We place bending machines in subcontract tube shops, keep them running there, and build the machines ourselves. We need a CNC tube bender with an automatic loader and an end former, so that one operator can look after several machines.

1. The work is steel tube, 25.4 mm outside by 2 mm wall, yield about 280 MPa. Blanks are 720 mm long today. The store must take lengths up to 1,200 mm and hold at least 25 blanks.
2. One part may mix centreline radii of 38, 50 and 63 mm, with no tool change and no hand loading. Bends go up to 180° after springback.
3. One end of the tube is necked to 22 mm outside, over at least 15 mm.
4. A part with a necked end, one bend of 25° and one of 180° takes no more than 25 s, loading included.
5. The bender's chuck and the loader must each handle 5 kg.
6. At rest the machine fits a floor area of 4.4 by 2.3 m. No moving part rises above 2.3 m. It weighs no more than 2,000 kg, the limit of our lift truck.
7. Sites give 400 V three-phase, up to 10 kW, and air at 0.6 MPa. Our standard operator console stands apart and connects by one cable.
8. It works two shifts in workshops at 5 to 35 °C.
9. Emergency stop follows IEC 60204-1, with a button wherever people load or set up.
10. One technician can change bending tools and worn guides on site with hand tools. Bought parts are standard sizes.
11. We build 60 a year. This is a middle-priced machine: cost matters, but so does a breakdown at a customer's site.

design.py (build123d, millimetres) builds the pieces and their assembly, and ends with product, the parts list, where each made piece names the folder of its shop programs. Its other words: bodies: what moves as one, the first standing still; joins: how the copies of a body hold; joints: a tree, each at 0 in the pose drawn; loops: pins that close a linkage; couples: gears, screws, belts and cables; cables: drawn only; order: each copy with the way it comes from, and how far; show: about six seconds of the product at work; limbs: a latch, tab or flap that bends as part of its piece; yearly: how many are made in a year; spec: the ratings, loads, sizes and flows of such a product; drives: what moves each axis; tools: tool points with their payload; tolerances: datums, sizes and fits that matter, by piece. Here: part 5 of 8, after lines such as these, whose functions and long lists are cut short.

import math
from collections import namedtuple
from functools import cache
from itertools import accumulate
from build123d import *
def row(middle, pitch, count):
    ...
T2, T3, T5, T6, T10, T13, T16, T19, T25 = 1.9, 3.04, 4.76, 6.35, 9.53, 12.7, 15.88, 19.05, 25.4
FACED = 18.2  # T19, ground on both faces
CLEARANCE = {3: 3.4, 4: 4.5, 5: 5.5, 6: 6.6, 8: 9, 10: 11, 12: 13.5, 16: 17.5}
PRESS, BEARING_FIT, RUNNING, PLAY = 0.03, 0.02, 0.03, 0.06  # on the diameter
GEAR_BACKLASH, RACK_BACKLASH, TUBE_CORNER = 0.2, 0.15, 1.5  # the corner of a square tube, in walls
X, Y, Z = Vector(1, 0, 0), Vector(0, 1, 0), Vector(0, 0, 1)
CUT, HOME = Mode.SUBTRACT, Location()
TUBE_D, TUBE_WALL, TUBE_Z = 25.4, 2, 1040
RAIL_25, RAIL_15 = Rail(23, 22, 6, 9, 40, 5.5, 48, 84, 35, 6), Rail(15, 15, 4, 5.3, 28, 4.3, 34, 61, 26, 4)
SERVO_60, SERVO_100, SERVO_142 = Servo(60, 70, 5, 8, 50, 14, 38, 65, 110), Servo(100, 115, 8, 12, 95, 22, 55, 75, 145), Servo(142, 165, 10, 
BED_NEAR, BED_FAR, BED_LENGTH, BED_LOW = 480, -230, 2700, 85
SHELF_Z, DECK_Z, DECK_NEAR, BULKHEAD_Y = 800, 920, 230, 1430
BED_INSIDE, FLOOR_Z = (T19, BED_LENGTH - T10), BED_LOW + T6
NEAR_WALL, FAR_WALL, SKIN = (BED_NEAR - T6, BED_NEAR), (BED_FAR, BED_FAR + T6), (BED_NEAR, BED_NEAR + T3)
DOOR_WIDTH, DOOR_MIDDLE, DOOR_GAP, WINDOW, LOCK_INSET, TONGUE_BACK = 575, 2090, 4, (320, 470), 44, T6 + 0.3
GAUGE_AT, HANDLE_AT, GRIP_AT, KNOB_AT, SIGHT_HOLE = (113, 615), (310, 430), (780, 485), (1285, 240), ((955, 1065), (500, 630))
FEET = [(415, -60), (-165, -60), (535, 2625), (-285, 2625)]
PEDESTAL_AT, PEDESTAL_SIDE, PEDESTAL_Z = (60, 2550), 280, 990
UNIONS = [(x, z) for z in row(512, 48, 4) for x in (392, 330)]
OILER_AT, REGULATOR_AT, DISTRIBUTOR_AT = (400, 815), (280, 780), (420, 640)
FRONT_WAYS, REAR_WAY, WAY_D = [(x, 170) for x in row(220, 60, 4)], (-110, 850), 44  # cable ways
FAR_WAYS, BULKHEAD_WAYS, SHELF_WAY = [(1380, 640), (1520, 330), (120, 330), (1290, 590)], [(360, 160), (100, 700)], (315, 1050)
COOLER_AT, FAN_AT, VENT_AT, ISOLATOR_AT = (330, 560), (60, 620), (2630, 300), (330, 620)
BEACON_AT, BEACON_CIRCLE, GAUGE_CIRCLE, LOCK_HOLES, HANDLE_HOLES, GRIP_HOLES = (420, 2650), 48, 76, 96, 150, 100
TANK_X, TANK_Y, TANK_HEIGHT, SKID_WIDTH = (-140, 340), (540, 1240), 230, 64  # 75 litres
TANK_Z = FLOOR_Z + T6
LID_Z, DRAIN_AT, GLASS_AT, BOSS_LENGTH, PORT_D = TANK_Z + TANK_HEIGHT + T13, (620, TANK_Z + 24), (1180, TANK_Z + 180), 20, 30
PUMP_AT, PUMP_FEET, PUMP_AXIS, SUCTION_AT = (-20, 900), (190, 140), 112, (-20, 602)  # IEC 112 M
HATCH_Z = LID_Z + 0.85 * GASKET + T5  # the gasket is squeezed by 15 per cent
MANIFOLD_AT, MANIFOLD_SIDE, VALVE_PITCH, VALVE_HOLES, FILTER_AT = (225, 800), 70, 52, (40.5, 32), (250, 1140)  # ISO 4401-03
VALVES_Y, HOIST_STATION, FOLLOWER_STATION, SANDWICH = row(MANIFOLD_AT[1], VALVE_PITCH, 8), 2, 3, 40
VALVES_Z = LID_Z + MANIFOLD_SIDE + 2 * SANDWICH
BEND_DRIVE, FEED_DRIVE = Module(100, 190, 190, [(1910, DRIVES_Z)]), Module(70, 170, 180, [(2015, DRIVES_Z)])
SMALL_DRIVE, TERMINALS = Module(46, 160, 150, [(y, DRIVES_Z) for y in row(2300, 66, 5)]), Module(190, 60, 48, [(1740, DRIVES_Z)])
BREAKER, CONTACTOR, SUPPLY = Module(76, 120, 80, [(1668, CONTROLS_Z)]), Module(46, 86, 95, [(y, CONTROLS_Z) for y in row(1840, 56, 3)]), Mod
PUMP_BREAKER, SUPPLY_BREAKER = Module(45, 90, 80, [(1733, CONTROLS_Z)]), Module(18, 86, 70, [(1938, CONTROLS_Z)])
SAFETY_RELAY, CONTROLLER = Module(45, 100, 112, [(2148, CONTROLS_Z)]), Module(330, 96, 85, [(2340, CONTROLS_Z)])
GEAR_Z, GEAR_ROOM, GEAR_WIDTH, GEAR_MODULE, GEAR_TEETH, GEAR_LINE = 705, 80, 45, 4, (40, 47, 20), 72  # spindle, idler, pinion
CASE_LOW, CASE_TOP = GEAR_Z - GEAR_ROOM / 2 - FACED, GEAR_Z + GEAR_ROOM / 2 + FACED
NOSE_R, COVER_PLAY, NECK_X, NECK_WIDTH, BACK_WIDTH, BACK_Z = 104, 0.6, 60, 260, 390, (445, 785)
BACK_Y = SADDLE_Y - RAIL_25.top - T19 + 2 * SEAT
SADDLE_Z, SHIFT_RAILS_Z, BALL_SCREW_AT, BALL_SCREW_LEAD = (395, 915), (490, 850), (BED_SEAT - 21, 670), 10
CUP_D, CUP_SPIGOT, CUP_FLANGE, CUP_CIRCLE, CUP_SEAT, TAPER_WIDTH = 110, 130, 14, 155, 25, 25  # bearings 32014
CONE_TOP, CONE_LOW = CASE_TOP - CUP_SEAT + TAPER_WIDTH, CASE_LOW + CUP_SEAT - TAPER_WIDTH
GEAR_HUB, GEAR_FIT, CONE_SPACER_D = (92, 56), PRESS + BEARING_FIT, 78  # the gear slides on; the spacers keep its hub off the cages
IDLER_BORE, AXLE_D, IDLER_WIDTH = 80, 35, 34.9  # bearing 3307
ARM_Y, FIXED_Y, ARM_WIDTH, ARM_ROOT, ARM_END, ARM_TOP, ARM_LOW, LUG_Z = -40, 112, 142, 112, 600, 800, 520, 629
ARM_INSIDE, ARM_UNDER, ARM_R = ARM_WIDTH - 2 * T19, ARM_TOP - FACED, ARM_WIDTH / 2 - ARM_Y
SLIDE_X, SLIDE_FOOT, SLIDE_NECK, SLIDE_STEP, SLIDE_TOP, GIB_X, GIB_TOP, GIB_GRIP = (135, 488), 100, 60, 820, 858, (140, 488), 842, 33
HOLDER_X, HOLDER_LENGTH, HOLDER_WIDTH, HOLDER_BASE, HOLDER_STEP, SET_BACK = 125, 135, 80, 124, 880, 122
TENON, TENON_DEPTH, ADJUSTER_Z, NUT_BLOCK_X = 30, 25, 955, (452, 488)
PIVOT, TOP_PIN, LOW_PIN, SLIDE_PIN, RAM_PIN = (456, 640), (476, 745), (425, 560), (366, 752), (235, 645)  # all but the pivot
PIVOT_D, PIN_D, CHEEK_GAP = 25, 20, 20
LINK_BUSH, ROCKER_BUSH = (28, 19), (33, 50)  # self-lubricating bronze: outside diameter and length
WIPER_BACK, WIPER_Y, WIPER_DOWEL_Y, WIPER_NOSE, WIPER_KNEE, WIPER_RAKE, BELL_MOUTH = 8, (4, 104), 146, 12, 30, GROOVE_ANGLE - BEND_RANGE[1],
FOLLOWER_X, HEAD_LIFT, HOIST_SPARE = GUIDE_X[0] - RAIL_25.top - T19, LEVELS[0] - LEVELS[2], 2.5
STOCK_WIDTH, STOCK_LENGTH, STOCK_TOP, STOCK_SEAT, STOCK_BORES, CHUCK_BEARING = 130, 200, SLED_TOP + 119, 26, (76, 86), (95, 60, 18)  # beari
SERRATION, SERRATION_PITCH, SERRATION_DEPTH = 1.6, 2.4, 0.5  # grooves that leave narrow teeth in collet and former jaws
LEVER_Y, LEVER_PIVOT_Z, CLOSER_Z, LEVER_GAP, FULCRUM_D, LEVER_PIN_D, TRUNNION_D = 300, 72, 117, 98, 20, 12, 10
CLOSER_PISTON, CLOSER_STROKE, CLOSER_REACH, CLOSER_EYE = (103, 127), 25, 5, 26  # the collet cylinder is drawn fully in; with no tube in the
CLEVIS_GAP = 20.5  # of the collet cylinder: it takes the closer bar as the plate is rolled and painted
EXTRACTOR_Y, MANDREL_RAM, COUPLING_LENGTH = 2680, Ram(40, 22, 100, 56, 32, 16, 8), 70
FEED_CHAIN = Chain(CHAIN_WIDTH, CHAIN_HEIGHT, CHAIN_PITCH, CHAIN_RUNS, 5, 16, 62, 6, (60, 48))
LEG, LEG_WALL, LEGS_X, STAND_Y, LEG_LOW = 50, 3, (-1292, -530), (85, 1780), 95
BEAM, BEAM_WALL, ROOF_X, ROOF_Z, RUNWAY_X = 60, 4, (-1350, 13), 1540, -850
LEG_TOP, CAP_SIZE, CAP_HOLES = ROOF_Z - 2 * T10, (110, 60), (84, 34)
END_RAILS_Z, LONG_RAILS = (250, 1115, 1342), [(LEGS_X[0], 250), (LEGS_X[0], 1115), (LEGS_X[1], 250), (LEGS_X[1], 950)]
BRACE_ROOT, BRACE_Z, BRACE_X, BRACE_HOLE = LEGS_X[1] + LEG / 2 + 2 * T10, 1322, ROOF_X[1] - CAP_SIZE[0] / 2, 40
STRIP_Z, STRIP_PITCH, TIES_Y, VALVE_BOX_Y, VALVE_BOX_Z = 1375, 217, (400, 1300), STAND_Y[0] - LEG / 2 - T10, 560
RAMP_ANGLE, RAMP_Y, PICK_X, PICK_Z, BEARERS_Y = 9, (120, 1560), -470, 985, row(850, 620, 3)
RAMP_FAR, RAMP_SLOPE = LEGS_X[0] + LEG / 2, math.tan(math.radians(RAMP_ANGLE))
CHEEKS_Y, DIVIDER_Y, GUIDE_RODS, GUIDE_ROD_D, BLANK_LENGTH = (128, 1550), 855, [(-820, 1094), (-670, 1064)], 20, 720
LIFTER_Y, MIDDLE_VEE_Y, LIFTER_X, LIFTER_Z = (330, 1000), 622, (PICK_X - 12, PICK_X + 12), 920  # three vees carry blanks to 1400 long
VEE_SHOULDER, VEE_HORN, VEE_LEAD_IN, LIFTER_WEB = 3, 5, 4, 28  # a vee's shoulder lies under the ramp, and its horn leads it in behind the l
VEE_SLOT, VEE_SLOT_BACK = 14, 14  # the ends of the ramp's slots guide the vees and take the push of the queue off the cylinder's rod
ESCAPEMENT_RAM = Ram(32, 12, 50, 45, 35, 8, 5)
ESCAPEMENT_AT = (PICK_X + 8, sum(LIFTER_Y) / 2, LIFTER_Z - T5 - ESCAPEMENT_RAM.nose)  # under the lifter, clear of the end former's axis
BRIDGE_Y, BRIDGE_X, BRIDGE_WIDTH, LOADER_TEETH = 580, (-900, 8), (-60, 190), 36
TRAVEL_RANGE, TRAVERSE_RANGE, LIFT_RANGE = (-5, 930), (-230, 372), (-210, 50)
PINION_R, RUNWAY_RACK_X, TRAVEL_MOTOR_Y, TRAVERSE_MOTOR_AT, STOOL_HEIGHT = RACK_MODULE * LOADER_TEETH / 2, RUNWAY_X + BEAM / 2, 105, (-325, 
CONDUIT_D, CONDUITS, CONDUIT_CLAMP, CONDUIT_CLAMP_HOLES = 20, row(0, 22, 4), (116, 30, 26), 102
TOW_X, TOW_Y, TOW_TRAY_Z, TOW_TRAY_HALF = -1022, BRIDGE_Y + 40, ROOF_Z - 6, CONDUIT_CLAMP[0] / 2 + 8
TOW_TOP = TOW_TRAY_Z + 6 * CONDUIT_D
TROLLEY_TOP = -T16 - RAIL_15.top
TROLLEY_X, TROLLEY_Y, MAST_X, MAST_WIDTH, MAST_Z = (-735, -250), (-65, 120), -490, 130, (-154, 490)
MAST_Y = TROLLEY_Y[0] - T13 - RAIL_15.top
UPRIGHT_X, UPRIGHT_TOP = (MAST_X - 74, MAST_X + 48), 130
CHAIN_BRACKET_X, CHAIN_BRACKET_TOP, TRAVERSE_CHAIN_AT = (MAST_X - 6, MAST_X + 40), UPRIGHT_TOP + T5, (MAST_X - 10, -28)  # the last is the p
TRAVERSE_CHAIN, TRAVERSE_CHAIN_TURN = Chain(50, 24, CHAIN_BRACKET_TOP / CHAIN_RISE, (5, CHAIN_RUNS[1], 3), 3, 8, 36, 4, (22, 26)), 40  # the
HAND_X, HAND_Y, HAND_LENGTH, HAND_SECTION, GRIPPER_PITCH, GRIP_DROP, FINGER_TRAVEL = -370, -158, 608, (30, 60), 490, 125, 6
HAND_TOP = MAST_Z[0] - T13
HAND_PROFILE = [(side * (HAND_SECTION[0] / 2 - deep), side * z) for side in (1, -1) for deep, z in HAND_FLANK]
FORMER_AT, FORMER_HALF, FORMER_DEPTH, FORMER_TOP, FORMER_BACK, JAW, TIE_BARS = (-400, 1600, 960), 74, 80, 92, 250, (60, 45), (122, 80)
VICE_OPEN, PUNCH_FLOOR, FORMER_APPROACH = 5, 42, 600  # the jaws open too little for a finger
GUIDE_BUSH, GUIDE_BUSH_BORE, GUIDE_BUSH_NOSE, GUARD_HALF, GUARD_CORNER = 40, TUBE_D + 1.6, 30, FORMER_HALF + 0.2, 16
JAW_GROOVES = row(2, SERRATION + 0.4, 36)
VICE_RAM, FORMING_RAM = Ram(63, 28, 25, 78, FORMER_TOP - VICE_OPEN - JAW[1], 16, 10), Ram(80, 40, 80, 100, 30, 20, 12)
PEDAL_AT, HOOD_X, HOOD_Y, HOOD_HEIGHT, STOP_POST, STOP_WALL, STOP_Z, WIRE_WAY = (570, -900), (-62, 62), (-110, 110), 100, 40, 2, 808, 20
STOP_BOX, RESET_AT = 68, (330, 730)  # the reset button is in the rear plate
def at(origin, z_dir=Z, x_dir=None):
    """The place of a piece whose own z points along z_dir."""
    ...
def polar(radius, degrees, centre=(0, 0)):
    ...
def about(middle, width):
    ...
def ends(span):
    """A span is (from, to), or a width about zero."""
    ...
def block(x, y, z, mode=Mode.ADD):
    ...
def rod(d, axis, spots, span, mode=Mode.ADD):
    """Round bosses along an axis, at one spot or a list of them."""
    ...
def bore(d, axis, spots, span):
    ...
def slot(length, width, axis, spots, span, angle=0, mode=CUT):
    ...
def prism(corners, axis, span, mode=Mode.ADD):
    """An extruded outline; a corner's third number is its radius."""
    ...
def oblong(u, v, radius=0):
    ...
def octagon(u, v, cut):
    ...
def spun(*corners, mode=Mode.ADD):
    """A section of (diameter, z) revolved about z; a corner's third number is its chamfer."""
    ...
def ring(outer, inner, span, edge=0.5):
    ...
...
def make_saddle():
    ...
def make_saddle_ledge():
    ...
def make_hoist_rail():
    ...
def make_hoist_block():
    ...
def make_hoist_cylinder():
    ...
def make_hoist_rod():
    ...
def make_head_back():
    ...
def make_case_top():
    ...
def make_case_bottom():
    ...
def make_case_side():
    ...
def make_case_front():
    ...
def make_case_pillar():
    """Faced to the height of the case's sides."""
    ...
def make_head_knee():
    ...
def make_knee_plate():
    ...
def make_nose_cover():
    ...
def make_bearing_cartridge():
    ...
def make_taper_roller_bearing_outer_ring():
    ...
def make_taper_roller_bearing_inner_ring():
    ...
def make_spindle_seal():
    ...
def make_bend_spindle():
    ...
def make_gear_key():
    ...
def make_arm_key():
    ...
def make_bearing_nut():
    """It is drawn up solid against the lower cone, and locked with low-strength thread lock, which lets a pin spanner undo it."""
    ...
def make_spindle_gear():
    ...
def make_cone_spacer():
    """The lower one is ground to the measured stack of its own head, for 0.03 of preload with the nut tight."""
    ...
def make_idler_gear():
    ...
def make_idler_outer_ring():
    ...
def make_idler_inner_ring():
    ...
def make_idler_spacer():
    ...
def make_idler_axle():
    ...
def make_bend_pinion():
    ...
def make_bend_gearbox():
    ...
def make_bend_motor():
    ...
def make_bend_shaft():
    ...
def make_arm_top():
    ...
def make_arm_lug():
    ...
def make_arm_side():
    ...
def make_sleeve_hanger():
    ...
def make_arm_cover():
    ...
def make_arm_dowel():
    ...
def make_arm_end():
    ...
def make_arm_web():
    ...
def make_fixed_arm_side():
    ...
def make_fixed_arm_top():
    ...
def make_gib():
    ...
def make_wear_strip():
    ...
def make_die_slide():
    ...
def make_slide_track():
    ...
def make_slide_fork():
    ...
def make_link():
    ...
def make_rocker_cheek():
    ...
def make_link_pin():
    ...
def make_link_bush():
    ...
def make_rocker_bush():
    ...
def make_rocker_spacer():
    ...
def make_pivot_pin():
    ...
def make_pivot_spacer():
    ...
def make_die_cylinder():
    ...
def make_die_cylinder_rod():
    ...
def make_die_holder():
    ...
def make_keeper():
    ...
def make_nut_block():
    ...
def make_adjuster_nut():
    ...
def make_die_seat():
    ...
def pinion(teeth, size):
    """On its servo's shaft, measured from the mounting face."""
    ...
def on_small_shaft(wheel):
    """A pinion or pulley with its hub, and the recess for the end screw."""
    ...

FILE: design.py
def make_closer_bar():
    """Of C45 bought quenched and tempered, for the rod's push on the horn."""
    with BuildPart() as part:
        top, (low, high) = STOCK_TOP + CLOSER_BAR_SCREWS.grip, about(LEVER_PIVOT_Z, FULCRUM_D + 20)
        horn, tip = LEVER_Y + CLOSER_EYE / 2 + CLOSER_REACH, CLOSER_Z + CLOSER_EYE / 2
        eye = [(LEVER_Y - 36, STOCK_TOP), (LEVER_Y - 18, low), (horn + 20, low, 10), (horn + 20, tip), (horn, tip), (horn, high, 5), (LEVER_Y - 18, high), (LEVER_Y - 50, top)]
        prism([(-24, STOCK_TOP), *eye, (34, top), (22, CLOSER_Z - 12), (22, CLOSER_Z + 22, 20), (-24, CLOSER_Z + 22, 20)], X, T19)
        bore(LEVER_PIN_D + RUNNING, X, (0, CLOSER_Z), T19)
        bore(ANCHOR_SCREW.d, Z, (0, 0), (CLOSER_Z, CLOSER_Z + 23))
        bore(FULCRUM_D - PRESS, X, (LEVER_Y, LEVER_PIVOT_Z), T19)
        CLOSER_BAR_SCREWS.clear()
    return part.part


def make_closer_lever():
    with BuildPart() as part:
        prism([(-15, -18, 12), (15, -18, 12), (23, LEVER_PIVOT_Z), (14, CLOSER_Z + 15, 12), (-14, CLOSER_Z + 15, 12), (-23, LEVER_PIVOT_Z)], X, T10)
        bore(LEVER_PIN_D - PRESS, X, (0, CLOSER_Z), T10)
        bore(TRUNNION_D + RUNNING, X, (0, 0), T10)
        slot(FULCRUM_D + 1.2, FULCRUM_D + 0.3, X, (0, LEVER_PIVOT_Z), T10, 90)
    return part.part


def make_fulcrum_pin():
    return dowel(FULCRUM_D, 120)


def make_lever_pin():
    return dowel(LEVER_PIN_D, 120)


def make_anchor_pin():
    return dowel(LEVER_PIN_D, 45)


def make_lever_spacer():
    return plain_ring(30, FULCRUM_D + 0.1, (LEVER_GAP - T19) / 2 - 0.1)


def make_collet_cylinder():
    with BuildPart() as part:
        rod(48, Y, (0, 0), 42)
        block(40, 42, (0, 45))
        block(60, CLEVIS_GAP, (-30, 30), CUT)
        rod(42, Z, (0, 0), (45, 190))
        for z in (45, 160):
            prism(oblong(50, 50, 4), Z, (z, z + 30))
            rod(16, X, (0, z + 15), (0, 36))
        bore(32, Z, (0, 0), (CLOSER_PISTON[0], CLOSER_PISTON[1] + CLOSER_STROKE))
        bore(18.1, Z, (0, 0), (CLOSER_PISTON[1], 190))
        bore(LEVER_PIN_D + 0.05, Y, (0, 0), 42)
    return part.part


def make_collet_cylinder_rod():
    with BuildPart() as part:
        back, front = CLOSER_PISTON
        spun((0, back), (31.9, back), (31.9, front), (18, front), (18, LEVER_Y), (0, LEVER_Y))
        rod(CLOSER_EYE, Y, (0, LEVER_Y), LEVER_GAP - 0.4)
        bore(LEVER_PIN_D + 0.05, Y, (0, LEVER_Y), LEVER_GAP)
    return part.part


def make_extractor_base():
    with BuildPart() as part:
        prism(oblong(130, (EXTRACTOR_Y - 135, EXTRACTOR_Y + 8), 4), Z, (PEDESTAL_Z, PEDESTAL_Z + T13))
        slot(21, CLEARANCE[10], Z, [(s.X, s.Y) for s in EXTRACTOR_SCREWS.seats], (PEDESTAL_Z, PEDESTAL_Z + T13))  # to line the rod up with the groove
    return part.part


def make_extractor_upright():
    with BuildPart() as part:
        span = (EXTRACTOR_Y - T19, EXTRACTOR_Y)
        prism([(-58, PEDESTAL_Z + T13), (58, PEDESTAL_Z + T13), (58, TUBE_Z + 50), (24, TUBE_Z + 84), (-24, TUBE_Z + 84), (-58, TUBE_Z + 50)], Y, span)
        bore(MANDREL_RAM.rod + 4, Y, (0, TUBE_Z), span)
        MANDREL_RAM_SCREWS.tap(T19)
    return part.part


def make_extractor_gusset():
    with BuildPart() as part:
        prism([(0, 0), (0, 85), (-10, 85), (-105, 8), (-105, 0)], X, T10)
    return part.part


def make_mandrel_cylinder():
    return ram_barrel(MANDREL_RAM)


def make_mandrel_cylinder_rod():
    return ram_rod(MANDREL_RAM)


def make_rod_coupling():
    with BuildPart() as part:
        spun((0, 0), (32, 0, 1), (32, COUPLING_LENGTH, 1), (0, COUPLING_LENGTH))
        for z, way in ((0, Z), (COUPLING_LENGTH, -Z)):
            tapped(MANDREL_RAM.thread, 22, [(0, 0, z)], way)
    return part.part


def chain_cheeks(chain, y, outer):
    """Both side plates at one pin: the outer ones have the eyes, the inner ones the pins."""
    half, cheek = chain.width / 2, chain.cheek
    for side in (-1, 1):
        span = (side * (half - cheek), side * half) if outer else (side * (half - 2 * cheek - 0.2), side * (half - cheek - 0.2))
        rod(chain.height, X, (y, 0), span)
        block(span, (y, y + (chain.height / 2 + 2) * (outer or -1)), chain.height)
        if outer:
            bore(chain.pin + 0.2, X, (y, 0), span)
        else:
            rod(chain.pin, X, (y, 0), (side * (half - cheek - 1), side * half))


def chain_end(chain, outer):
    span = (-chain.end, -chain.height / 2 - 0.2)
    with BuildPart() as part:
        chain_cheeks(chain, 0, outer)
        block(chain.width, span, chain.height)
        block(chain.width - 4 * chain.cheek - 2, span, (chain.cheek - chain.height / 2, chain.height), CUT)
        bore(CLEARANCE[chain.screw], Z, chain_holes(chain), chain.height)
    return part.part


def chain_link(chain):
    inside, clear = chain.width - 4 * chain.cheek - 1, chain.height / 2 + 0.2
    with BuildPart() as part:
        chain_cheeks(chain, 0, 1)
        chain_cheeks(chain, chain.pitch, 0)
        block(chain.width, (clear, chain.pitch - clear), chain.height)
        block(inside, about(chain.pitch / 2, chain.height - 4), chain.height)
        block(inside, (0, chain.pitch), chain.height - 6, CUT)
    return part.part


def make_chain_foot():
    return chain_end(FEED_CHAIN, 0)


def make_chain_head():
    return chain_end(FEED_CHAIN, -1)


def make_chain_link():
    return chain_link(FEED_CHAIN)


def stand_tube(length):
    with BuildPart() as part:
        box_tube(LEG, LEG_WALL, Z, (0, length))
    return part.part


def roof_tube(x, mitred):
    """A lengthwise tube of the roof; mitred: the side on which its long edge lies."""
    box_span = about(STAND_MIDDLE, STAND_LENGTH + (BEAM if mitred else -BEAM))
    prism(oblong(about(x, BEAM), (ROOF_Z, ROOF_Z + BEAM), TUBE_CORNER * BEAM_WALL), Y, box_span)
    prism(oblong(about(x, BEAM - 2 * BEAM_WALL), about(ROOF_Z + BEAM / 2, BEAM - 2 * BEAM_WALL), BEAM_WALL / 2), Y, box_span, CUT)
    if mitred:
        outer, inner = x + mitred * BEAM, x - mitred * BEAM
        prism([(outer, STAND_Y[0] - BEAM), (outer, STAND_Y[1] + BEAM), (inner, STAND_Y[1] - BEAM), (inner, STAND_Y[0] + BEAM)], Z, (ROOF_Z - 1, ROOF_Z + BEAM + 1), Mode.INTERSECT)


def ramp_plate(far, near, top, span):
    prism([(far, ramp(far) + RAMP_SKIN), (near, ramp(near) + RAMP_SKIN), *top], Y, span)


def make_stand_leg():
    return stand_tube(LEG_TOP - LEG_LOW)


def make_valve_box_pad():
    with BuildPart() as part:
        block(about(LEGS_X[0], 36), (VALVE_BOX_Y, VALVE_BOX_Y + T10), about(VALVE_BOX_Z, 330))
        VALVE_BOX_SCREWS.tap(T10)
    return part.part


def make_end_rail():
    return stand_tube(LEGS_X[1] - LEGS_X[0] - LEG)


def make_long_rail():
    return stand_tube(STAND_LENGTH - LEG)


def make_leg_sole():
    with BuildPart() as part:
        prism(oblong(LEG + 10, LEG + 10, 5), Z, (-T16, 0))
        bore(16, Z, (0, 0), (-T16, 0))
    return part.part


def make_stand_foot_nut():
    return nut(16, 8)


def make_stand_foot():
    with BuildPart() as part:
        spun((0, 0), (100, 0), (100, 6), (40, 20), (24, 20), (24, 30), (16, 30), (16, 125, 1), (0, 125))
    return part.part


def make_cap_plate():
    with BuildPart() as part:
        prism(oblong(*CAP_SIZE, 4), Z, (-T10, 0))
        CAP_SCREWS.clear()
    return part.part


def make_tapped_pad():
    with BuildPart() as part:
        prism(oblong(*CAP_SIZE, 4), Z, (0, T10))
        CAP_SCREWS.tap(T10)
    return part.part


def make_knee_brace():
    with BuildPart() as part:
        low, high = about(BRACE_Z, 80)
        prism([(BRACE_ROOT, low), (-335, low, 20), (BRACE_X + 40, 1426, 20), (BRACE_X + 40, LEG_TOP), (BRACE_X - 36, LEG_TOP), (BRACE_X - 36, 1498, 10), (-365, high, 20), (BRACE_ROOT, high)], Y, T10)
        bore(BRACE_HOLE, Y, [(-425, BRACE_Z), *[polar(87 * k, 23, (-290, 1352)) for k in range(4)]], T10)
        break_edges(part, T10)
    return part.part


def make_back_strip():
    with BuildPart() as part:
        block((-T5, 0), STAND_LENGTH + 30, 90)
        bore(52, X, [(y, 0) for y in row(0, STRIP_PITCH, 8)], (-T5, 0))
        break_edges(part, T5)
    return part.part


def make_stand_tie():
    with BuildPart() as part:
        folded(TIE, 80)  # keeps the loader square to the bed
        bore(CLEARANCE[6], X, [(s.Y - TIES_Y[0], s.Z) for s in TIE_SCREWS.seats[:3]], (BED_FAR - T6, BED_FAR))
    return part.part


def make_roof_end_tube():
    with BuildPart() as part:
        half = (ROOF_X[1] - ROOF_X[0] - BEAM) / 2
        box_tube(BEAM, BEAM_WALL, X, 2 * half + BEAM)
        prism([(-half - BEAM, -BEAM), (half + BEAM, -BEAM), (half - BEAM, BEAM), (BEAM - half, BEAM)], Z, 2 * BEAM, Mode.INTERSECT)
    return part.part


def make_roof_far_tube():
    with BuildPart() as part:
        roof_tube(ROOF_X[0] + BEAM / 2, -1)
    return part.part


def make_roof_middle_tube():
    with BuildPart() as part:
        roof_tube(RUNWAY_X, 0)
        TRAVEL_RAIL_SCREWS.tap(BEAM_WALL)
        TRAVEL_GUIDE.buffer_screws.tap(BEAM_WALL)
        TRAVEL_RACK_SCREWS.tap(BEAM_WALL)
    return part.part


def make_roof_near_tube():
    with BuildPart() as part:
        roof_tube(RUNWAYS_X[1], 1)
        TRAVEL_RAIL_SCREWS.tap(BEAM_WALL)
        TRAVEL_GUIDE.buffer_screws.tap(BEAM_WALL)
    return part.part


def make_ramp_bearer():
    with BuildPart() as part:
        seat, tip = LONG_RAILS[3][1] + LEG / 2, PICK_X - 15
        prism([(RAMP_FAR, ramp(RAMP_FAR)), (RAMP_FAR, ramp(RAMP_FAR) - 40), (LEGS_X[1] - 90, seat), (tip, seat), (tip, ramp(tip))], Y, T6)
        break_edges(part, T6)
    return part.part


def make_magazine_ramp():
    with BuildPart() as part:
        folded(RAMP, RAMP_Y)
        break_edges(part, T3)
        for y in (LIFTER_Y[0] + T5 / 2, MIDDLE_VEE_Y, LIFTER_Y[1] - T5 / 2):
            with Locations(Pos(PICK_X, y, PICK_Z) * Rot(0, RAMP_ANGLE, 0)):
                block((-VEE_SLOT_BACK, 0), VEE_SLOT, 4 * T3, CUT)
            block((PICK_X - T3, RAMP_LIP + T3), about(y, VEE_SLOT), (LIFTER_Z, LIFTER_Z + LIFTER_WEB + ESCAPEMENT_RAM.stroke + 2), CUT)
    return part.part


def make_magazine_cheek():
    with BuildPart() as part:
        ramp_plate(-1230, -570, [(-570, 1060, 10), (-740, 1190, 20), (-1230, 1190, 20)], T5)
        break_edges(part, T5)
        bore(CLEARANCE[8], Y, GUIDE_RODS, T5)
    return part.part


def make_guide_rod():
    with BuildPart() as part:
        length = CHEEKS_Y[1] - CHEEKS_Y[0] - T5
        rod(GUIDE_ROD_D, Z, (0, 0), (0, length))
        tapped(8, 18, [(0, 0, 0)], Z)
        tapped(8, 18, [(0, 0, length)], -Z)
    return part.part


def make_length_divider():
    with BuildPart() as part:
        ramp_plate(-1010, -530, [(-530, 1150, 10), (-1010, 1205, 10)], (0, T5))
        break_edges(part, T5)
        bore(GUIDE_ROD_D + 1, Y, [(x, z - 1) for x, z in GUIDE_RODS], (0, T5))
    return part.part


def make_divider_boss():
    with BuildPart() as part:
        ring(38, GUIDE_ROD_D + 0.3, (0, 30))
        bore(6, X, (0, 15), (0, 20))
    return part.part


def make_tube_blank():
    with BuildPart() as part:
        rod(TUBE_D, Z, (0, 0), (0, BLANK_LENGTH))
        bore(TUBE_D - 2 * TUBE_WALL, Z, (0, 0), (0, BLANK_LENGTH))
    return part.part


def make_escapement_bracket():
    with BuildPart() as part:
        folded(ESCAPEMENT_BRACKET, about(ESCAPEMENT_AT[1], 90))
        bore(ESCAPEMENT_RAM.rod + 4, Z, ESCAPEMENT_AT[:2], (ESCAPEMENT_AT[2], ESCAPEMENT_AT[2] + T6))
        ESCAPEMENT_BRACKET_SCREWS.clear()
        ESCAPEMENT_SCREWS.tap(T6)
    return part.part


def make_escapement_cylinder():
    return ram_barrel(ESCAPEMENT_RAM)


def make_escapement_rod():
    return ram_rod(ESCAPEMENT_RAM)


def make_tube_lifter():
    with BuildPart() as part:
        edge, wide = ESCAPEMENT_AT[0] + 20, (LIFTER_Y[0] - 1, LIFTER_Y[1] + 1)
        folded(LIFTER, (LIFTER_X[0], edge))
        prism([*VEE, (LIFTER_X[1], BLANK_Z), (LIFTER_X[0], BLANK_Z)], Y, wide, CUT)
        block((LIFTER_X[1], edge), wide, (LIFTER_Z + LIFTER_WEB, BLANK_Z), CUT)
        bore(ESCAPEMENT_RAM.thread, Z, ESCAPEMENT_AT[:2], (LIFTER_Z - T5, LIFTER_Z))
    return part.part


def make_lifter_vee():
    with BuildPart() as part:
        prism([(LIFTER_X[0], LIFTER_Z), (LIFTER_X[1], LIFTER_Z), *VEE[::-1]], Y, about(MIDDLE_VEE_Y, T5))
    return part.part


def make_lifter_nut():
    return nut(8, 4)


def make_air_valve_box():
    with BuildPart() as part:
        block(40, (-4, 0), 324)
        prism(oblong(110, (-90, 0), 8), Z, 276)
        bore(CLEARANCE[6], Y, [(0, s.Z - VALVE_BOX_Z) for s in VALVE_BOX_SCREWS.seats], (-4, 0))
    return part.part


def make_travel_rail():
    return profile_rail(TRAVEL_GUIDE)


def make_travel_block():
    return rail_block(RAIL_15)


def make_travel_buffer():
    return rail_buffer(RAIL_15)


def make_travel_rack():
    return toothed_rack(TRAVEL_RACK)


def make_bridge_plate():
    with BuildPart() as part:
        prism(oblong(BRIDGE_X, BRIDGE_WIDTH, 8), Z, (-T16, 0))
        break_edges(part, T16)
        bore(SERVO_60.pilot + 0.4, Z, TRAVERSE_MOTOR_AT, (-T16, 0))
        bore(CLEARANCE[4], Z, [(s.X, s.Y - BRIDGE_Y) for s in TRAVEL_BLOCK_SCREWS.seats], (-T16, 0))
        bore(CLEARANCE[5], Z, [(s.X, s.Y - BRIDGE_Y) for s in TOW_ARM_SCREWS.seats], (-T16, 0))
        for pattern in (TRAVERSE_RAIL_SCREWS, TRAVERSE_GUIDE.buffer_screws, STOOL_SCREWS, LOADER_SERVO_SCREWS[1], TRAVERSE_FOOT_SCREWS, BRIDGE_CLIP.screw):
            pattern.tap(T16)
    return part.part


def make_motor_stool():
    with BuildPart() as part:
        folded(STOOL, about(RUNWAY_RACK_X + PINION_R, 66))
        bore(SERVO_60.pilot + 0.4, Z, MOTOR_FACES[0][0][:2], (STOOL_HEIGHT - T6, STOOL_HEIGHT))
        STOOL_SCREWS.clear()
        LOADER_SERVO_SCREWS[0].tap(T6)
    return part.part


def make_cable_tray():
    with BuildPart() as part:
        folded(CABLE_TRAY, about(STAND_MIDDLE, STAND_LENGTH - BEAM))
        break_edges(part, T3)
        bore(CONDUIT_SCREWS.d, Z, [(x, CONDUIT_CLAMPS[0][1].position.Y) for x in about(TOW_X, CONDUIT_CLAMP_HOLES)], (TOW_TRAY_Z - T3, TOW_TRAY_Z))
    return part.part


def make_tow_arm():
    with BuildPart() as part:
        folded(TOW_ARM, about(TOW_Y, 64))
        TOW_ARM_SCREWS.tap(T5)
        bore(CONDUIT_SCREWS.d, Z, [(x, TOW_Y) for x in about(TOW_X, CONDUIT_CLAMP_HOLES)], (TOW_TOP - T5, TOW_TOP))
    return part.part


def make_conduit_clamp():
    with BuildPart() as part:
        width, length, height = CONDUIT_CLAMP
        block(width, length, (0, height))
        bore(CONDUIT_D + 0.4, Y, [(x, height / 2) for x in CONDUITS], length)
        CONDUIT_SCREWS.clear()
    return part.part


def make_loader_pinion():
    return on_small_shaft(pinion(LOADER_TEETH, SERVO_60))


def make_traverse_rail():
    return profile_rail(TRAVERSE_GUIDE)


def make_traverse_block():
    return rail_block(RAIL_15)


def make_traverse_buffer():
    return rail_buffer(RAIL_15)


def make_traverse_rack():
    return toothed_rack(TRAVERSE_RACK)


def make_trolley_plate():
    with BuildPart() as part:
        (far, near), (front, back), tip = TROLLEY_X, TROLLEY_Y, TRAVERSE_MOTOR_AT[0] - TRAVERSE_RANGE[0] + 30
        prism([(far, back, 5), (far, 60, 5), (MAST_X - 100, front, 5), (MAST_X + 80, front, 5), (near, 75, 30), (tip, 85, 5), (tip, back, 5)], Z, (TROLLEY_TOP - T13, TROLLEY_TOP))
        break_edges(part, T13)
        TRAVERSE_BLOCK_SCREWS.clear()
        TRAVERSE_RACK_SCREWS.tap(T13)
        TROLLEY_CLIP.screw.tap(T13)
        UPRIGHT_SCREWS.tap()
    return part.part


def make_trolley_upright():
    with BuildPart() as part:
        span = (TROLLEY_Y[0] - T13, TROLLEY_Y[0])
        prism(oblong(UPRIGHT_X, (TROLLEY_TOP - T13 - 5, UPRIGHT_TOP), 5), Y, span)
        bore(SERVO_60.pilot + 0.4, Y, MOTOR_FACES[2][0][::2], span)
        LIFT_BLOCK_SCREWS.clear()
        UPRIGHT_SCREWS.clear()
        LOADER_SERVO_SCREWS[2].tap(T13)
        UPRIGHT_CLIP.screw.tap(T13)
        CHAIN_BRACKET_SCREWS.tap()
    return part.part


def make_chain_bracket():
    with BuildPart() as part:
        prism(oblong(CHAIN_BRACKET_X, (TROLLEY_Y[0] - T13, TRAVERSE_CHAIN_AT[1] + TRAVERSE_CHAIN.width / 2), 3), Z, (UPRIGHT_TOP, CHAIN_BRACKET_TOP))
        CHAIN_BRACKET_SCREWS.clear()
        TRAVERSE_HEAD_SCREWS.tap(T5)
    return part.part


def make_traverse_chain_foot():
    return chain_end(TRAVERSE_CHAIN, 0)


def make_traverse_chain_head():
    return chain_end(TRAVERSE_CHAIN, -1)


def make_traverse_chain_link():
    return chain_link(TRAVERSE_CHAIN)


def make_lift_rail():
    return profile_rail(LIFT_GUIDE)


def make_lift_block():
    return rail_block(RAIL_15)


def make_lift_buffer():
    return rail_buffer(RAIL_15)


def make_lift_rack():
    return toothed_rack(LIFT_RACK)


def make_mast():
    with BuildPart() as part:
        span = (MAST_Y - T13, MAST_Y)
        block(about(MAST_X, MAST_WIDTH), span, MAST_Z)
        slot(115, 30, Y, [(MAST_X - 8, z) for z in row(175, 200, 3)], span, 90)
        break_edges(part, T13)
        LIFT_RAIL_SCREWS.tap(T13)
        LIFT_GUIDE.buffer_screws.tap(T13)
        LIFT_RACK_SCREWS.tap(T13)
        MAST_FOOT_SCREWS.tap()
    return part.part


def make_mast_foot():
    with BuildPart() as part:
        prism(oblong((MAST_X - MAST_WIDTH / 2, HAND_X + HAND_SECTION[0] / 2), about(MAST_Y - 25, 100), 5), Z, (HAND_TOP, MAST_Z[0]))
        MAST_FOOT_SCREWS.clear()
        HAND_SCREWS.clear()
        MAST_CLIP.screw.tap(T13)
    return part.part


def make_gripper_beam():
    with BuildPart() as part:
        span, low = about(HAND_Y, HAND_LENGTH), HAND_TOP - HAND_SECTION[1]
        prism([(HAND_X + x, low + HAND_SECTION[1] / 2 + z) for x, z in HAND_PROFILE], Y, span)
        HAND_SCREWS.tap()
        tapped(6, 14, [(HAND_X, place.position.Y - BRIDGE_Y + s.Y, low) for place in GRIPPERS for s in GRIPPER_SCREWS.seats], Z)
    return part.part


def make_gripper_body():
    with BuildPart() as part:
        block(30, 72, (GRIP_DROP - 8, GRIP_DROP))
        prism(oblong(32, 42, 3), Z, (56, GRIP_DROP))
        block(32, 16.4, (59.95, 70.05), CUT)
        bore(CLEARANCE[6], Z, [(0, s.Y) for s in GRIPPER_SCREWS.seats], (GRIP_DROP - 8, GRIP_DROP))
    return part.part


def make_gripper_jaw():
    with BuildPart() as part:
        block((-9, 29), (0.05, 8.15), (60, 70))
        block((22.5, 29), 16.3, (41, 70))
        bore(4, X, [(0, s.Z) for s in FINGER_SCREWS.seats], (22.5, 29))
    return part.part


def make_gripper_finger():
    with BuildPart() as part:
        face = TUBE_D / 2 + 2
        prism([(face, -17), (28, -17), (36, -5), (36, 62), (29, 62), (29, 36, 7), (face, 26)], Y, T19)
        bore(TUBE_D, Y, (FINGER_TRAVEL, 0), T19)
        FINGER_SCREWS.clear()
    return part.part


def make_former_table():
    with BuildPart() as part:
        block((-FORMER_HALF - 5, BED_FAR - FORMER_AT[0]), (-20, FORMER_BACK + T19), (-FORMER_HALF - T13, -FORMER_HALF))
        break_edges(part, T13)
        FORMER_BASE_SCREWS.clear()
    return part.part


def make_table_gusset():
    with BuildPart() as part:
        prism([(0, 0), (-230, 0), (-230, -15), (-15, -200), (0, -200)], Y, T10)
    return part.part


def make_former_frame():
    with BuildPart() as part:
        block(2 * FORMER_HALF, (0, FORMER_DEPTH), (-FORMER_HALF, FORMER_TOP))
        prism(oblong(JAW[0], (-JAW[1], JAW[1] + VICE_OPEN + 2), 7), Y, (0, FORMER_DEPTH), CUT)
        bore(VICE_RAM.rod + 2, Z, (0, FORMER_DEPTH / 2), (0, FORMER_TOP))
        FRONT_TIE_SCREWS.clear()
        LOW_JAW_SCREWS.clear(17)
        FORMER_BASE_SCREWS.tap()
        VICE_SCREWS.tap()
    return part.part


def make_former_face():
    with BuildPart() as part:
        prism(oblong(2 * FORMER_HALF + 14, 120, 6), Y, (-T13, 0))
        bore(GUIDE_BUSH, Y, (0, 0), (-T13, 0))
        FRONT_TIE_SCREWS.clear()
    return part.part


def make_guide_bush():
    """Its funnel brings a bowed blank onto the jaws' line."""
    with BuildPart() as part:
        seat, collar = GUIDE_BUSH + 2 * PRESS, GUIDE_BUSH + 8
        spun((GUIDE_BUSH_BORE, 1 - T13), (seat, 1 - T13, 1), (seat, 0), (collar, 0), (collar, GUIDE_BUSH_NOSE, 1), (GUIDE_BUSH, GUIDE_BUSH_NOSE), (GUIDE_BUSH_BORE, GUIDE_BUSH_NOSE - 18))
    return part.part

def make_former_guard():
    """With table, frame and ram plate it shuts the punch in on every side."""
    with BuildPart() as part:
        folded(GUARD, (FORMER_DEPTH + 0.5, FORMER_BACK + T19))
        break_edges(part, T2)
        for pattern in GUARD_SCREWS:
            pattern.clear()
    return part.part


def make_former_jaw():
    with BuildPart() as part:
        half = JAW[0] / 2 - 0.1
        prism([(-half, 0.3), (half, 0.3), (half, JAW[1] - 6), (half - 6, JAW[1]), (6 - half, JAW[1]), (-half, JAW[1] - 6)], Y, FORMER_DEPTH - 0.2)
        bore(TUBE_D, Y, (0, 0), FORMER_DEPTH)
        lead_ins(TUBE_D, Y, (0, 0), FORMER_DEPTH - 0.2, BELL_MOUTH, [0], BELL_MOUTH * math.sqrt(3))
        for y in JAW_GROOVES:  # the hardened teeth between them bite the tube
            bore(TUBE_D + 2 * SERRATION_DEPTH, Y, (0, 0), about(y, SERRATION))
        tapped(VICE_RAM.thread, 21, [(0, 0, JAW[1])], -Z)
    return part.part


def make_tie_bar():
    with BuildPart() as part:
        rod(26, Z, (0, 0), (0, FORMER_BACK - FORMER_DEPTH))
        tapped(12, 21, [(0, 0, 0)], Z)
        tapped(12, 21, [(0, 0, FORMER_BACK - FORMER_DEPTH)], -Z)
    return part.part


def make_ram_plate():
    with BuildPart() as part:
        prism(octagon(2 * FORMER_HALF, 2 * FORMER_HALF, GUARD_CORNER + 2), Y, (FORMER_BACK, FORMER_BACK + T19))
        bore(FORMING_RAM.rod + 4, Y, (0, 0), (FORMER_BACK, FORMER_BACK + T19))
        REAR_TIE_SCREWS.clear()
        FORMING_SCREWS.tap(T19)
        for pattern in GUARD_SCREWS:
            pattern.tap()
    return part.part


def make_vice_cylinder():
    return ram_barrel(VICE_RAM)


def make_vice_rod():
    return ram_rod(VICE_RAM)


def make_forming_cylinder():
    return ram_barrel(FORMING_RAM)


def make_forming_rod():
    return ram_rod(FORMING_RAM)


def make_forming_punch():
    with BuildPart() as part:
        spun((0, 0), (46, 0, 1), (46, 75, 2), (TUBE_D + 2, 75), (22, 61), (22, PUNCH_FLOOR), (0, PUNCH_FLOOR))  # necks the tube's end down to 22
        tapped(FORMING_RAM.thread, 26, [(0, 0, 0)], Z)
    return part.part


def make_pedal_base():
    with BuildPart() as part:
        prism(oblong(260, (HOOD_Y[0] - 110, HOOD_Y[1]), 40), Z, (0, T13))
        break_edges(part, T13)
        PEDAL_SCREWS.tap(T13)
    return part.part


def make_pedal_hood():
    with BuildPart() as part:
        folded(HOOD, HOOD_Y)
        break_edges(part, T3)
        bore(WIRE_WAY, Z, (0, 0), (HOOD_HEIGHT - T3, HOOD_HEIGHT))
    return part.part


def make_post_grommet():
    return grommet(WIRE_WAY, WIRE_WAY - 4)


def make_stop_post():
    with BuildPart() as part:
        box_tube(STOP_POST, STOP_WALL, Z, (0, STOP_Z - T5 - HOOD_HEIGHT))
    return part.part


def make_stop_plate():
    with BuildPart() as part:
        prism(oblong(STOP_BOX, STOP_BOX, 4), Z, (STOP_Z - T5, STOP_Z))
        bore(WIRE_WAY, Z, (0, 0), (STOP_Z - T5, STOP_Z))
        STOP_BOX_SCREWS.tap(T5)
    return part.part


def make_foot_switch():
    with BuildPart() as part:
        prism([(-100, 0), (50, 0), (50, 42), (10, 42), (-100, 22)], X, 66)
        block(96, (-134, -90), (0, 4))
        bore(CLEARANCE[5], Z, [(s.X, s.Y) for s in PEDAL_SCREWS.seats], (0, 4))
    return part.part


def make_stop_box():
    with BuildPart() as part:
        prism(oblong(STOP_BOX, STOP_BOX, 5), Z, (0, 30))
        prism(oblong(64, 64, 3), Z, (3, 30), CUT)
        bore(CLEARANCE[4], Z, [(s.X, s.Y) for s in STOP_BOX_SCREWS.seats], (0, 3))
        bore(WIRE_WAY, Z, (0, 0), (0, 3))
    return part.part


def make_stop_lid():
    with BuildPart() as part:
        prism(oblong(STOP_BOX, STOP_BOX, 5), Z, (30, 53))
        chamfer(part.edges().group_by(Axis.Z)[-1], 3)
        block(30, 30, (14, 30))  # contact blocks
    return part.part


def make_stop_button():
    with BuildPart() as part:
        spun((0, 53), (28, 53), (28, 70), (40, 72), (40, 88, 3), (0, 90))
    return part.part


def copies(piece, places):
    return [place * piece for place in places]


if __name__ == "__main__":
    assembly = Compound(children=[
        HOME * make_front_plate(),  # Front plate-1
        Pos(0, BED_INSIDE[1], 0) * make_rear_plate(),  # Rear plate-1
        HOME * make_bed_floor(),  # Bed floor-1
        HOME * make_far_wall(),  # Far wall-1
        HOME * make_bed_shell(),  # Bed shell-1
        Pos(0, BULKHEAD_Y, 0) * make_bulkhead(),  # Bulkhead-1
        HOME * make_deck(),  # Deck-1
        Pos(BED_NEAR - 24, T19, SHELF_Z) * make_lifting_ear(),  # Lifting ear-1
        *copies(make_foot_lug(), LUGS),  # Foot lug
        *copies(make_lug_rib(), LUG_RIBS),  # Lug rib
        *copies(make_pedestal_wall(), [Pos(*PEDESTAL_AT, DECK_Z) * Rot(0, 0, 90 * k) for k in range(4)]),  # Pedestal wall
        HOME * make_pedestal_top(),  # Pedestal top-1
        *copies(make_machine_foot(), [Pos(*spot, 0) for spot in FEET]),  # Machine foot
        *copies(make_foot_nut(), [Pos(*spot, BED_LOW) for spot in FEET]),  # Foot nut
        HOME * make_side_panel(),  # Side panel-1
        at((SKIN[1], *HANDLE_AT), X) * make_recessed_handle(),  # Recessed handle-1
        at((SKIN[1], *GRIP_AT), X) * make_lifting_grip(),  # Lifting grip-1
        at((SKIN[1], *KNOB_AT), X) * make_panel_knob(),  # Panel knob-1
        at((SKIN[0], *KNOB_AT), -X) * make_knob_nut(),  # Knob nut-1
        *copies(make_door(), DOORS),  # Door
        *copies(make_door_window(), DOORS),  # Door window
        *copies(make_hinge_pin_leaf(), HINGES),  # Hinge pin leaf
        *copies(make_hinge_socket_leaf(), [h * Rot(0, 0, 0 if k < 2 else 180) for k, h in enumerate(HINGES)]),  # Hinge socket leaf
        *copies(make_door_lock(), LOCKS),  # Door lock
        *copies(make_lock_handle(), LOCKS),  # Lock handle
        *copies(make_lock_tongue(), [lock * Pos(0, 0, -T3 - TONGUE_BACK) for lock in LOCKS]),  # Lock tongue
        at((BED_NEAR, *GAUGE_AT), X) * make_pressure_gauge(),  # Pressure gauge-1
        Pos(*BEACON_AT, SHELF_Z) * make_beacon_stem(),  # Beacon stem-1
        Pos(*BEACON_AT, SHELF_Z) * make_beacon_lens(),  # Beacon lens-1
        Pos(OILER_AT[0], 0, OILER_AT[1]) * make_lubricator(),  # Lubricator-1
        Pos(REGULATOR_AT[0], 0, REGULATOR_AT[1]) * make_air_regulator(),  # Air regulator-1
        Pos(DISTRIBUTOR_AT[0], 0, DISTRIBUTOR_AT[1]) * make_oil_distributor(),  # Oil distributor-1
        *copies(make_bulkhead_union(), [at((x, 0, z), -Y) for x, z in UNIONS]),  # Bulkhead union
        *copies(make_grommet(), [at((FRONT_WAYS[3][0], 0, FRONT_WAYS[3][1]), -Y), at((REAR_WAY[0], BED_LENGTH, REAR_WAY[1]), Y)]),  # Grommet
        *copies(make_cable_gland(), [at((x, 0, z), -Y) for x, z in FRONT_WAYS[:2]]),  # Cable gland
        at((FRONT_WAYS[2][0], 0, FRONT_WAYS[2][1]), -Y) * make_twin_gland(),  # Twin gland-1
        *copies(make_gland_nut(), [at((x, T19, z), Y) for x, z in FRONT_WAYS[:3]]),  # Gland nut
        *copies(make_line_clip(), [clip.place for clip in LINE_CLIPS]),  # Line clip
        *copies(make_wall_edging(), [at((BED_FAR, *spot), -X) for spot in FAR_WAYS]),  # Wall edging
        *copies(make_bulkhead_edging(), [at((x, BULKHEAD_Y, z), -Y) for x, z in BULKHEAD_WAYS]),  # Bulkhead edging
        Pos(*SHELF_WAY, SHELF_Z) * make_shelf_edging(),  # Shelf edging-1
        *copies(make_earth_stud(), EARTH_STUDS),  # Earth stud
        ISOLATOR * make_isolator(),  # Isolator-1
        ISOLATOR * at((0, 0, -T10), -Z) * make_isolator_handle(),  # Isolator handle-1
        at((RESET_AT[0], BED_LENGTH, RESET_AT[1]), Y) * make_reset_button(),  # Reset button-1
        HOME * make_tank_tub(),  # Tank tub-1
        *copies(make_tank_end(), [Pos(0, y, TANK_Z) for y in (TANK_Y[0], TANK_Y[1] - T3)]),  # Tank end
        *copies(make_tank_skid(), [Pos(sum(TANK_X) / 2, y, FLOOR_Z) * Rot(0, 0, turn) for y, turn in zip(TANK_Y, (0, 180))]),  # Tank skid
        HOME * make_tank_lid(),  # Tank lid-1
        Pos(*SUCTION_AT, HATCH_Z) * make_suction_grommet(),  # Suction grommet-1
        Pos(*SUCTION_AT, HATCH_Z) * make_suction_strainer(),  # Suction strainer-1
        HOME * make_hatch_gasket(),  # Hatch gasket-1
        HOME * make_hatch_cover(),  # Hatch cover-1
        *copies(make_tank_boss(), [at((TANK_X[1], *spot), X) for spot in (DRAIN_AT, GLASS_AT)]),  # Tank boss
        at((TANK_X[1] + BOSS_LENGTH, *DRAIN_AT), X) * make_drain_plug(),  # Drain plug-1
        at((TANK_X[1] + BOSS_LENGTH, *GLASS_AT), X) * make_oil_level_glass(),  # Oil level glass-1
        Pos(*PUMP_AT, LID_Z) * make_pump_unit(),  # Pump unit-1
        Pos(*MANIFOLD_AT, LID_Z) * make_manifold(),  # Manifold-1
        *copies(make_reducing_valve(), [Pos(MANIFOLD_AT[0], y, VALVES_Z - 2 * SANDWICH) for y in VALVES_Y]),  # Reducing valve
        *copies(make_throttle_valve(), [Pos(MANIFOLD_AT[0], y, VALVES_Z - SANDWICH) for y in VALVES_Y]),  # Throttle valve
        *copies(make_solenoid_valve(), [Pos(MANIFOLD_AT[0], y, VALVES_Z) for k, y in enumerate(VALVES_Y) if k not in (HOIST_STATION, FOLLOWER_STATION)]),  # Solenoid valve
        Pos(MANIFOLD_AT[0], VALVES_Y[HOIST_STATION], VALVES_Z) * make_hoist_valve(),  # Hoist valve-1
        Pos(MANIFOLD_AT[0], VALVES_Y[FOLLOWER_STATION], VALVES_Z) * make_follower_valve(),  # Follower valve-1
        Pos(*FILTER_AT, LID_Z) * make_return_filter(),  # Return filter-1
        at((FAR_WALL[1], *COOLER_AT), X) * make_oil_cooler(),  # Oil cooler-1
        at((FAN_AT[0], BED_INSIDE[1], FAN_AT[1]), -Y) * make_cabinet_fan(),  # Cabinet fan-1
        HOME * make_control_tray(),  # Control tray-1
        *copies(make_bend_drive(), on_tray(BEND_DRIVE)),  # Bend drive
        *copies(make_feed_drive(), on_tray(FEED_DRIVE)),  # Feed drive
        *copies(make_small_drive(), on_tray(SMALL_DRIVE)),  # Small drive
        *copies(make_terminal_row(), on_tray(TERMINALS)),  # Terminal row
        *copies(make_main_breaker(), on_tray(BREAKER)),  # Main breaker
        *copies(make_pump_breaker(), on_tray(PUMP_BREAKER)),  # Pump breaker
        *copies(make_supply_breaker(), on_tray(SUPPLY_BREAKER)),  # Supply breaker
        *copies(make_contactor(), on_tray(CONTACTOR)),  # Contactor
        *copies(make_power_supply(), on_tray(SUPPLY)),  # Power supply
        *copies(make_safety_relay(), on_tray(SAFETY_RELAY)),  # Safety relay
        *copies(make_motion_plc(), on_tray(CONTROLLER)),  # Motion PLC
        *copies(make_shift_rail(), SHIFT_GUIDE.rails),  # Shift rail
        *copies(make_shift_block(), SHIFT_GUIDE.blocks),  # Shift block
        *copies(make_shift_buffer(), SHIFT_GUIDE.buffers),  # Shift buffer
        HOME * make_shift_bracket(),  # Shift bracket-1
        SHIFT_SERVO * make_shift_gearbox(),  # Shift gearbox-1
        SHIFT_SERVO * make_shift_motor(),  # Shift motor-1
        SHIFT_SERVO * make_shift_shaft(),  # Shift shaft-1
        SHIFT_SERVO * make_shift_coupling(),  # Shift coupling-1
        SHIFT_SERVO * make_ball_screw(),  # Ball screw-1
        SHIFT_SERVO * Pos(0, 0, SUPPORT_SPAN[0] - 8) * make_support_nut(),  # Support nut-1
        at((NUT_X, *BALL_SCREW_AT), -Y) * make_ball_nut(),  # Ball nut-1
        Pos(SUPPORT_X, 0, BALL_SCREW_AT[1]) * make_screw_support(),  # Screw support-1
        HEAD * make_saddle(),  # Saddle-1
        HEAD * make_saddle_ledge(),  # Saddle ledge-1
        *copies(make_hoist_rail(), [HEAD * p for p in HOIST_GUIDE.rails]),  # Hoist rail
        *copies(make_hoist_block(), [HEAD * p for p in HOIST_GUIDE.blocks]),  # Hoist block
        HEAD * HOIST * make_hoist_cylinder(),  # Hoist cylinder-1
        HEAD * HOIST * Pos(0, 0, HOIST_SPARE) * make_hoist_rod(),  # Hoist rod-1
        HEAD * make_head_back(),  # Head back-1
        HEAD * make_case_top(),  # Case top-1
        HEAD * make_case_bottom(),  # Case bottom-1
        *copies(make_case_side(), [HEAD * Pos(x, 0, GEAR_Z) for x in CASE_SIDES]),  # Case side
        HEAD * make_case_front(),  # Case front-1
        *copies(make_case_pillar(), [HEAD * Pos(*spot, CASE_LOW + FACED) for spot in PILLARS]),  # Case pillar
        *copies(make_head_knee(), [HEAD * Pos(x, BACK_Y, CASE_LOW - T13) for x in about(NECK_X, 170)]),  # Head knee
        HEAD * make_knee_plate(),  # Knee plate-1
        HEAD * make_nose_cover(),  # Nose cover-1
        *copies(make_bearing_cartridge(), CUPS),  # Bearing cartridge
        *copies(make_taper_roller_bearing_outer_ring(), [p * Pos(0, 0, -CUP_SEAT) for p in CUPS]),  # Taper roller bearing outer ring
        *copies(make_taper_roller_bearing_inner_ring(), [p * Pos(0, 0, -CUP_SEAT) for p in CUPS]),  # Taper roller bearing inner ring
        *copies(make_spindle_seal(), [p * Pos(0, 0, 1) for p in CUPS]),  # Spindle seal
        HEAD * make_bend_spindle(),  # Bend spindle-1
        HEAD * make_gear_key(),  # Gear key-1
        HEAD * make_arm_key(),  # Arm key-1
        HEAD * Pos(0, 0, CONE_LOW - 17) * make_bearing_nut(),  # Bearing nut-1
        HEAD * Pos(0, 0, GEAR_Z) * make_spindle_gear(),  # Spindle gear-1
        *copies(make_cone_spacer(), [HEAD * at((0, 0, GEAR_Z + way * GEAR_HUB[1] / 2), Z * way) for way in (1, -1)]),  # Cone spacer
        HEAD * Pos(*IDLER, GEAR_Z) * Rot(0, 0, GEAR_LINE) * make_idler_gear(),  # Idler gear-1
        HEAD * Pos(*IDLER, GEAR_Z - IDLER_WIDTH / 2) * make_idler_outer_ring(),  # Idler outer ring-1
        HEAD * Pos(*IDLER, GEAR_Z - IDLER_WIDTH / 2) * make_idler_inner_ring(),  # Idler inner ring-1
        *copies(make_idler_spacer(), [HEAD * at((*IDLER, GEAR_Z + way * IDLER_WIDTH / 2), Z * way) for way in (1, -1)]),  # Idler spacer
        HEAD * Pos(*IDLER, CASE_TOP) * make_idler_axle(),  # Idler axle-1
        BEND_PINION * Pos(0, 0, GEAR_Z) * make_bend_pinion(),  # Bend pinion-1
        HEAD * BEND_SERVO * make_bend_gearbox(),  # Bend gearbox-1
        HEAD * BEND_SERVO * make_bend_motor(),  # Bend motor-1
        BEND_PINION * Pos(0, 0, CASE_LOW) * make_bend_shaft(),  # Bend shaft-1
        ARM * make_arm_top(),  # Arm top-1
        ARM * make_arm_lug(),  # Arm lug-1
        *copies(make_arm_side(), [ARM * Pos(0, y, 0) for y in ARM_EDGES]),  # Arm side
        ARM * make_sleeve_hanger(),  # Sleeve hanger-1
        ARM_CLIP.place * make_sleeve_clip(),  # Sleeve clip-1
        ARM * make_arm_cover(),  # Arm cover-1
        *copies(make_arm_dowel(), ARM_DOWELS),  # Arm dowel
        *copies(make_arm_end(), [arm * Pos(ARM_END, 0, ARM_LOW) for arm in ARMS]),  # Arm end
        ARM * Pos(ARM_ROOT, 0, GEAR_Z) * make_arm_web(),  # Arm web-1
        *copies(make_fixed_arm_side(), [FIXED * Pos(0, y, 0) for y in ARM_EDGES]),  # Fixed arm side
        FIXED * make_fixed_arm_top(),  # Fixed arm top-1
        *copies(make_gib(), GIBS),  # Gib
        *copies(make_wear_strip(), GIBS),  # Wear strip
        *copies(make_die_slide(), ARMS),  # Die slide
        *copies(make_slide_track(), ARMS),  # Slide track
        *copies(make_slide_fork(), ARMS),  # Slide fork
        *copies(make_link(), [arm * at((SLIDE_PIN[0], 0, SLIDE_PIN[1]), Y, Vector(TOP_PIN[0] - SLIDE_PIN[0], 0, TOP_PIN[1] - SLIDE_PIN[1])) for arm in ARMS]),  # Link
        *copies(make_rocker_cheek(), [arm * Pos(0, y, 0) for arm in ARMS for y in ends(CHEEK_GAP + T16)]),  # Rocker cheek
        *copies(make_link_pin(), [arm * at((x, -25, z), Y) for arm in ARMS for x, z in (TOP_PIN, LOW_PIN, SLIDE_PIN)]),  # Link pin
        *copies(make_link_bush(), [arm * at((x, -LINK_BUSH[1] / 2, z), Y) for arm in ARMS for x, z in (TOP_PIN, SLIDE_PIN)]),  # Link bush
        *copies(make_rocker_bush(), [arm * at((PIVOT[0], -ROCKER_BUSH[1] / 2, PIVOT[1]), Y) for arm in ARMS]),  # Rocker bush
        *copies(make_rocker_spacer(), [arm * at((PIVOT[0], -CHEEK_GAP / 2, PIVOT[1]), Y) for arm in ARMS]),  # Rocker spacer
        *copies(make_pivot_pin(), [arm * at((x, way * ARM_WIDTH / 2, z), Y * way) for arm, way in zip(ARMS, (-1, 1)) for x, z in (PIVOT, RAM_PIN)]),  # Pivot pin
        *copies(make_pivot_spacer(), [arm * at((x, way * ARM_INSIDE / 2, z), Y * -way) for arm in ARMS for x, z in (PIVOT, RAM_PIN) for way in (-1, 1)]),  # Pivot spacer
        *copies(make_die_cylinder(), [arm * CLAMP_RAM for arm in ARMS]),  # Die cylinder
        *copies(make_die_cylinder_rod(), [arm * CLAMP_RAM for arm in ARMS]),  # Die cylinder rod
        *copies(make_die_holder(), HOLDERS),  # Die holder
        *copies(make_keeper(), [holder * Pos(HOLDER_LENGTH / 2, 0, SLIDE_TOP) * Rot(0, 0, turn) for holder in HOLDERS for turn in (0, 180)]),  # Keeper
        *copies(make_nut_block(), ARMS),  # Nut block
        *copies(make_adjuster_nut(), [arm * at((NUT_BLOCK_X[0], 0, ADJUSTER_Z), -X) for arm in ARMS]),  # Adjuster nut
        HEAD * make_die_seat(),  # Die seat-1
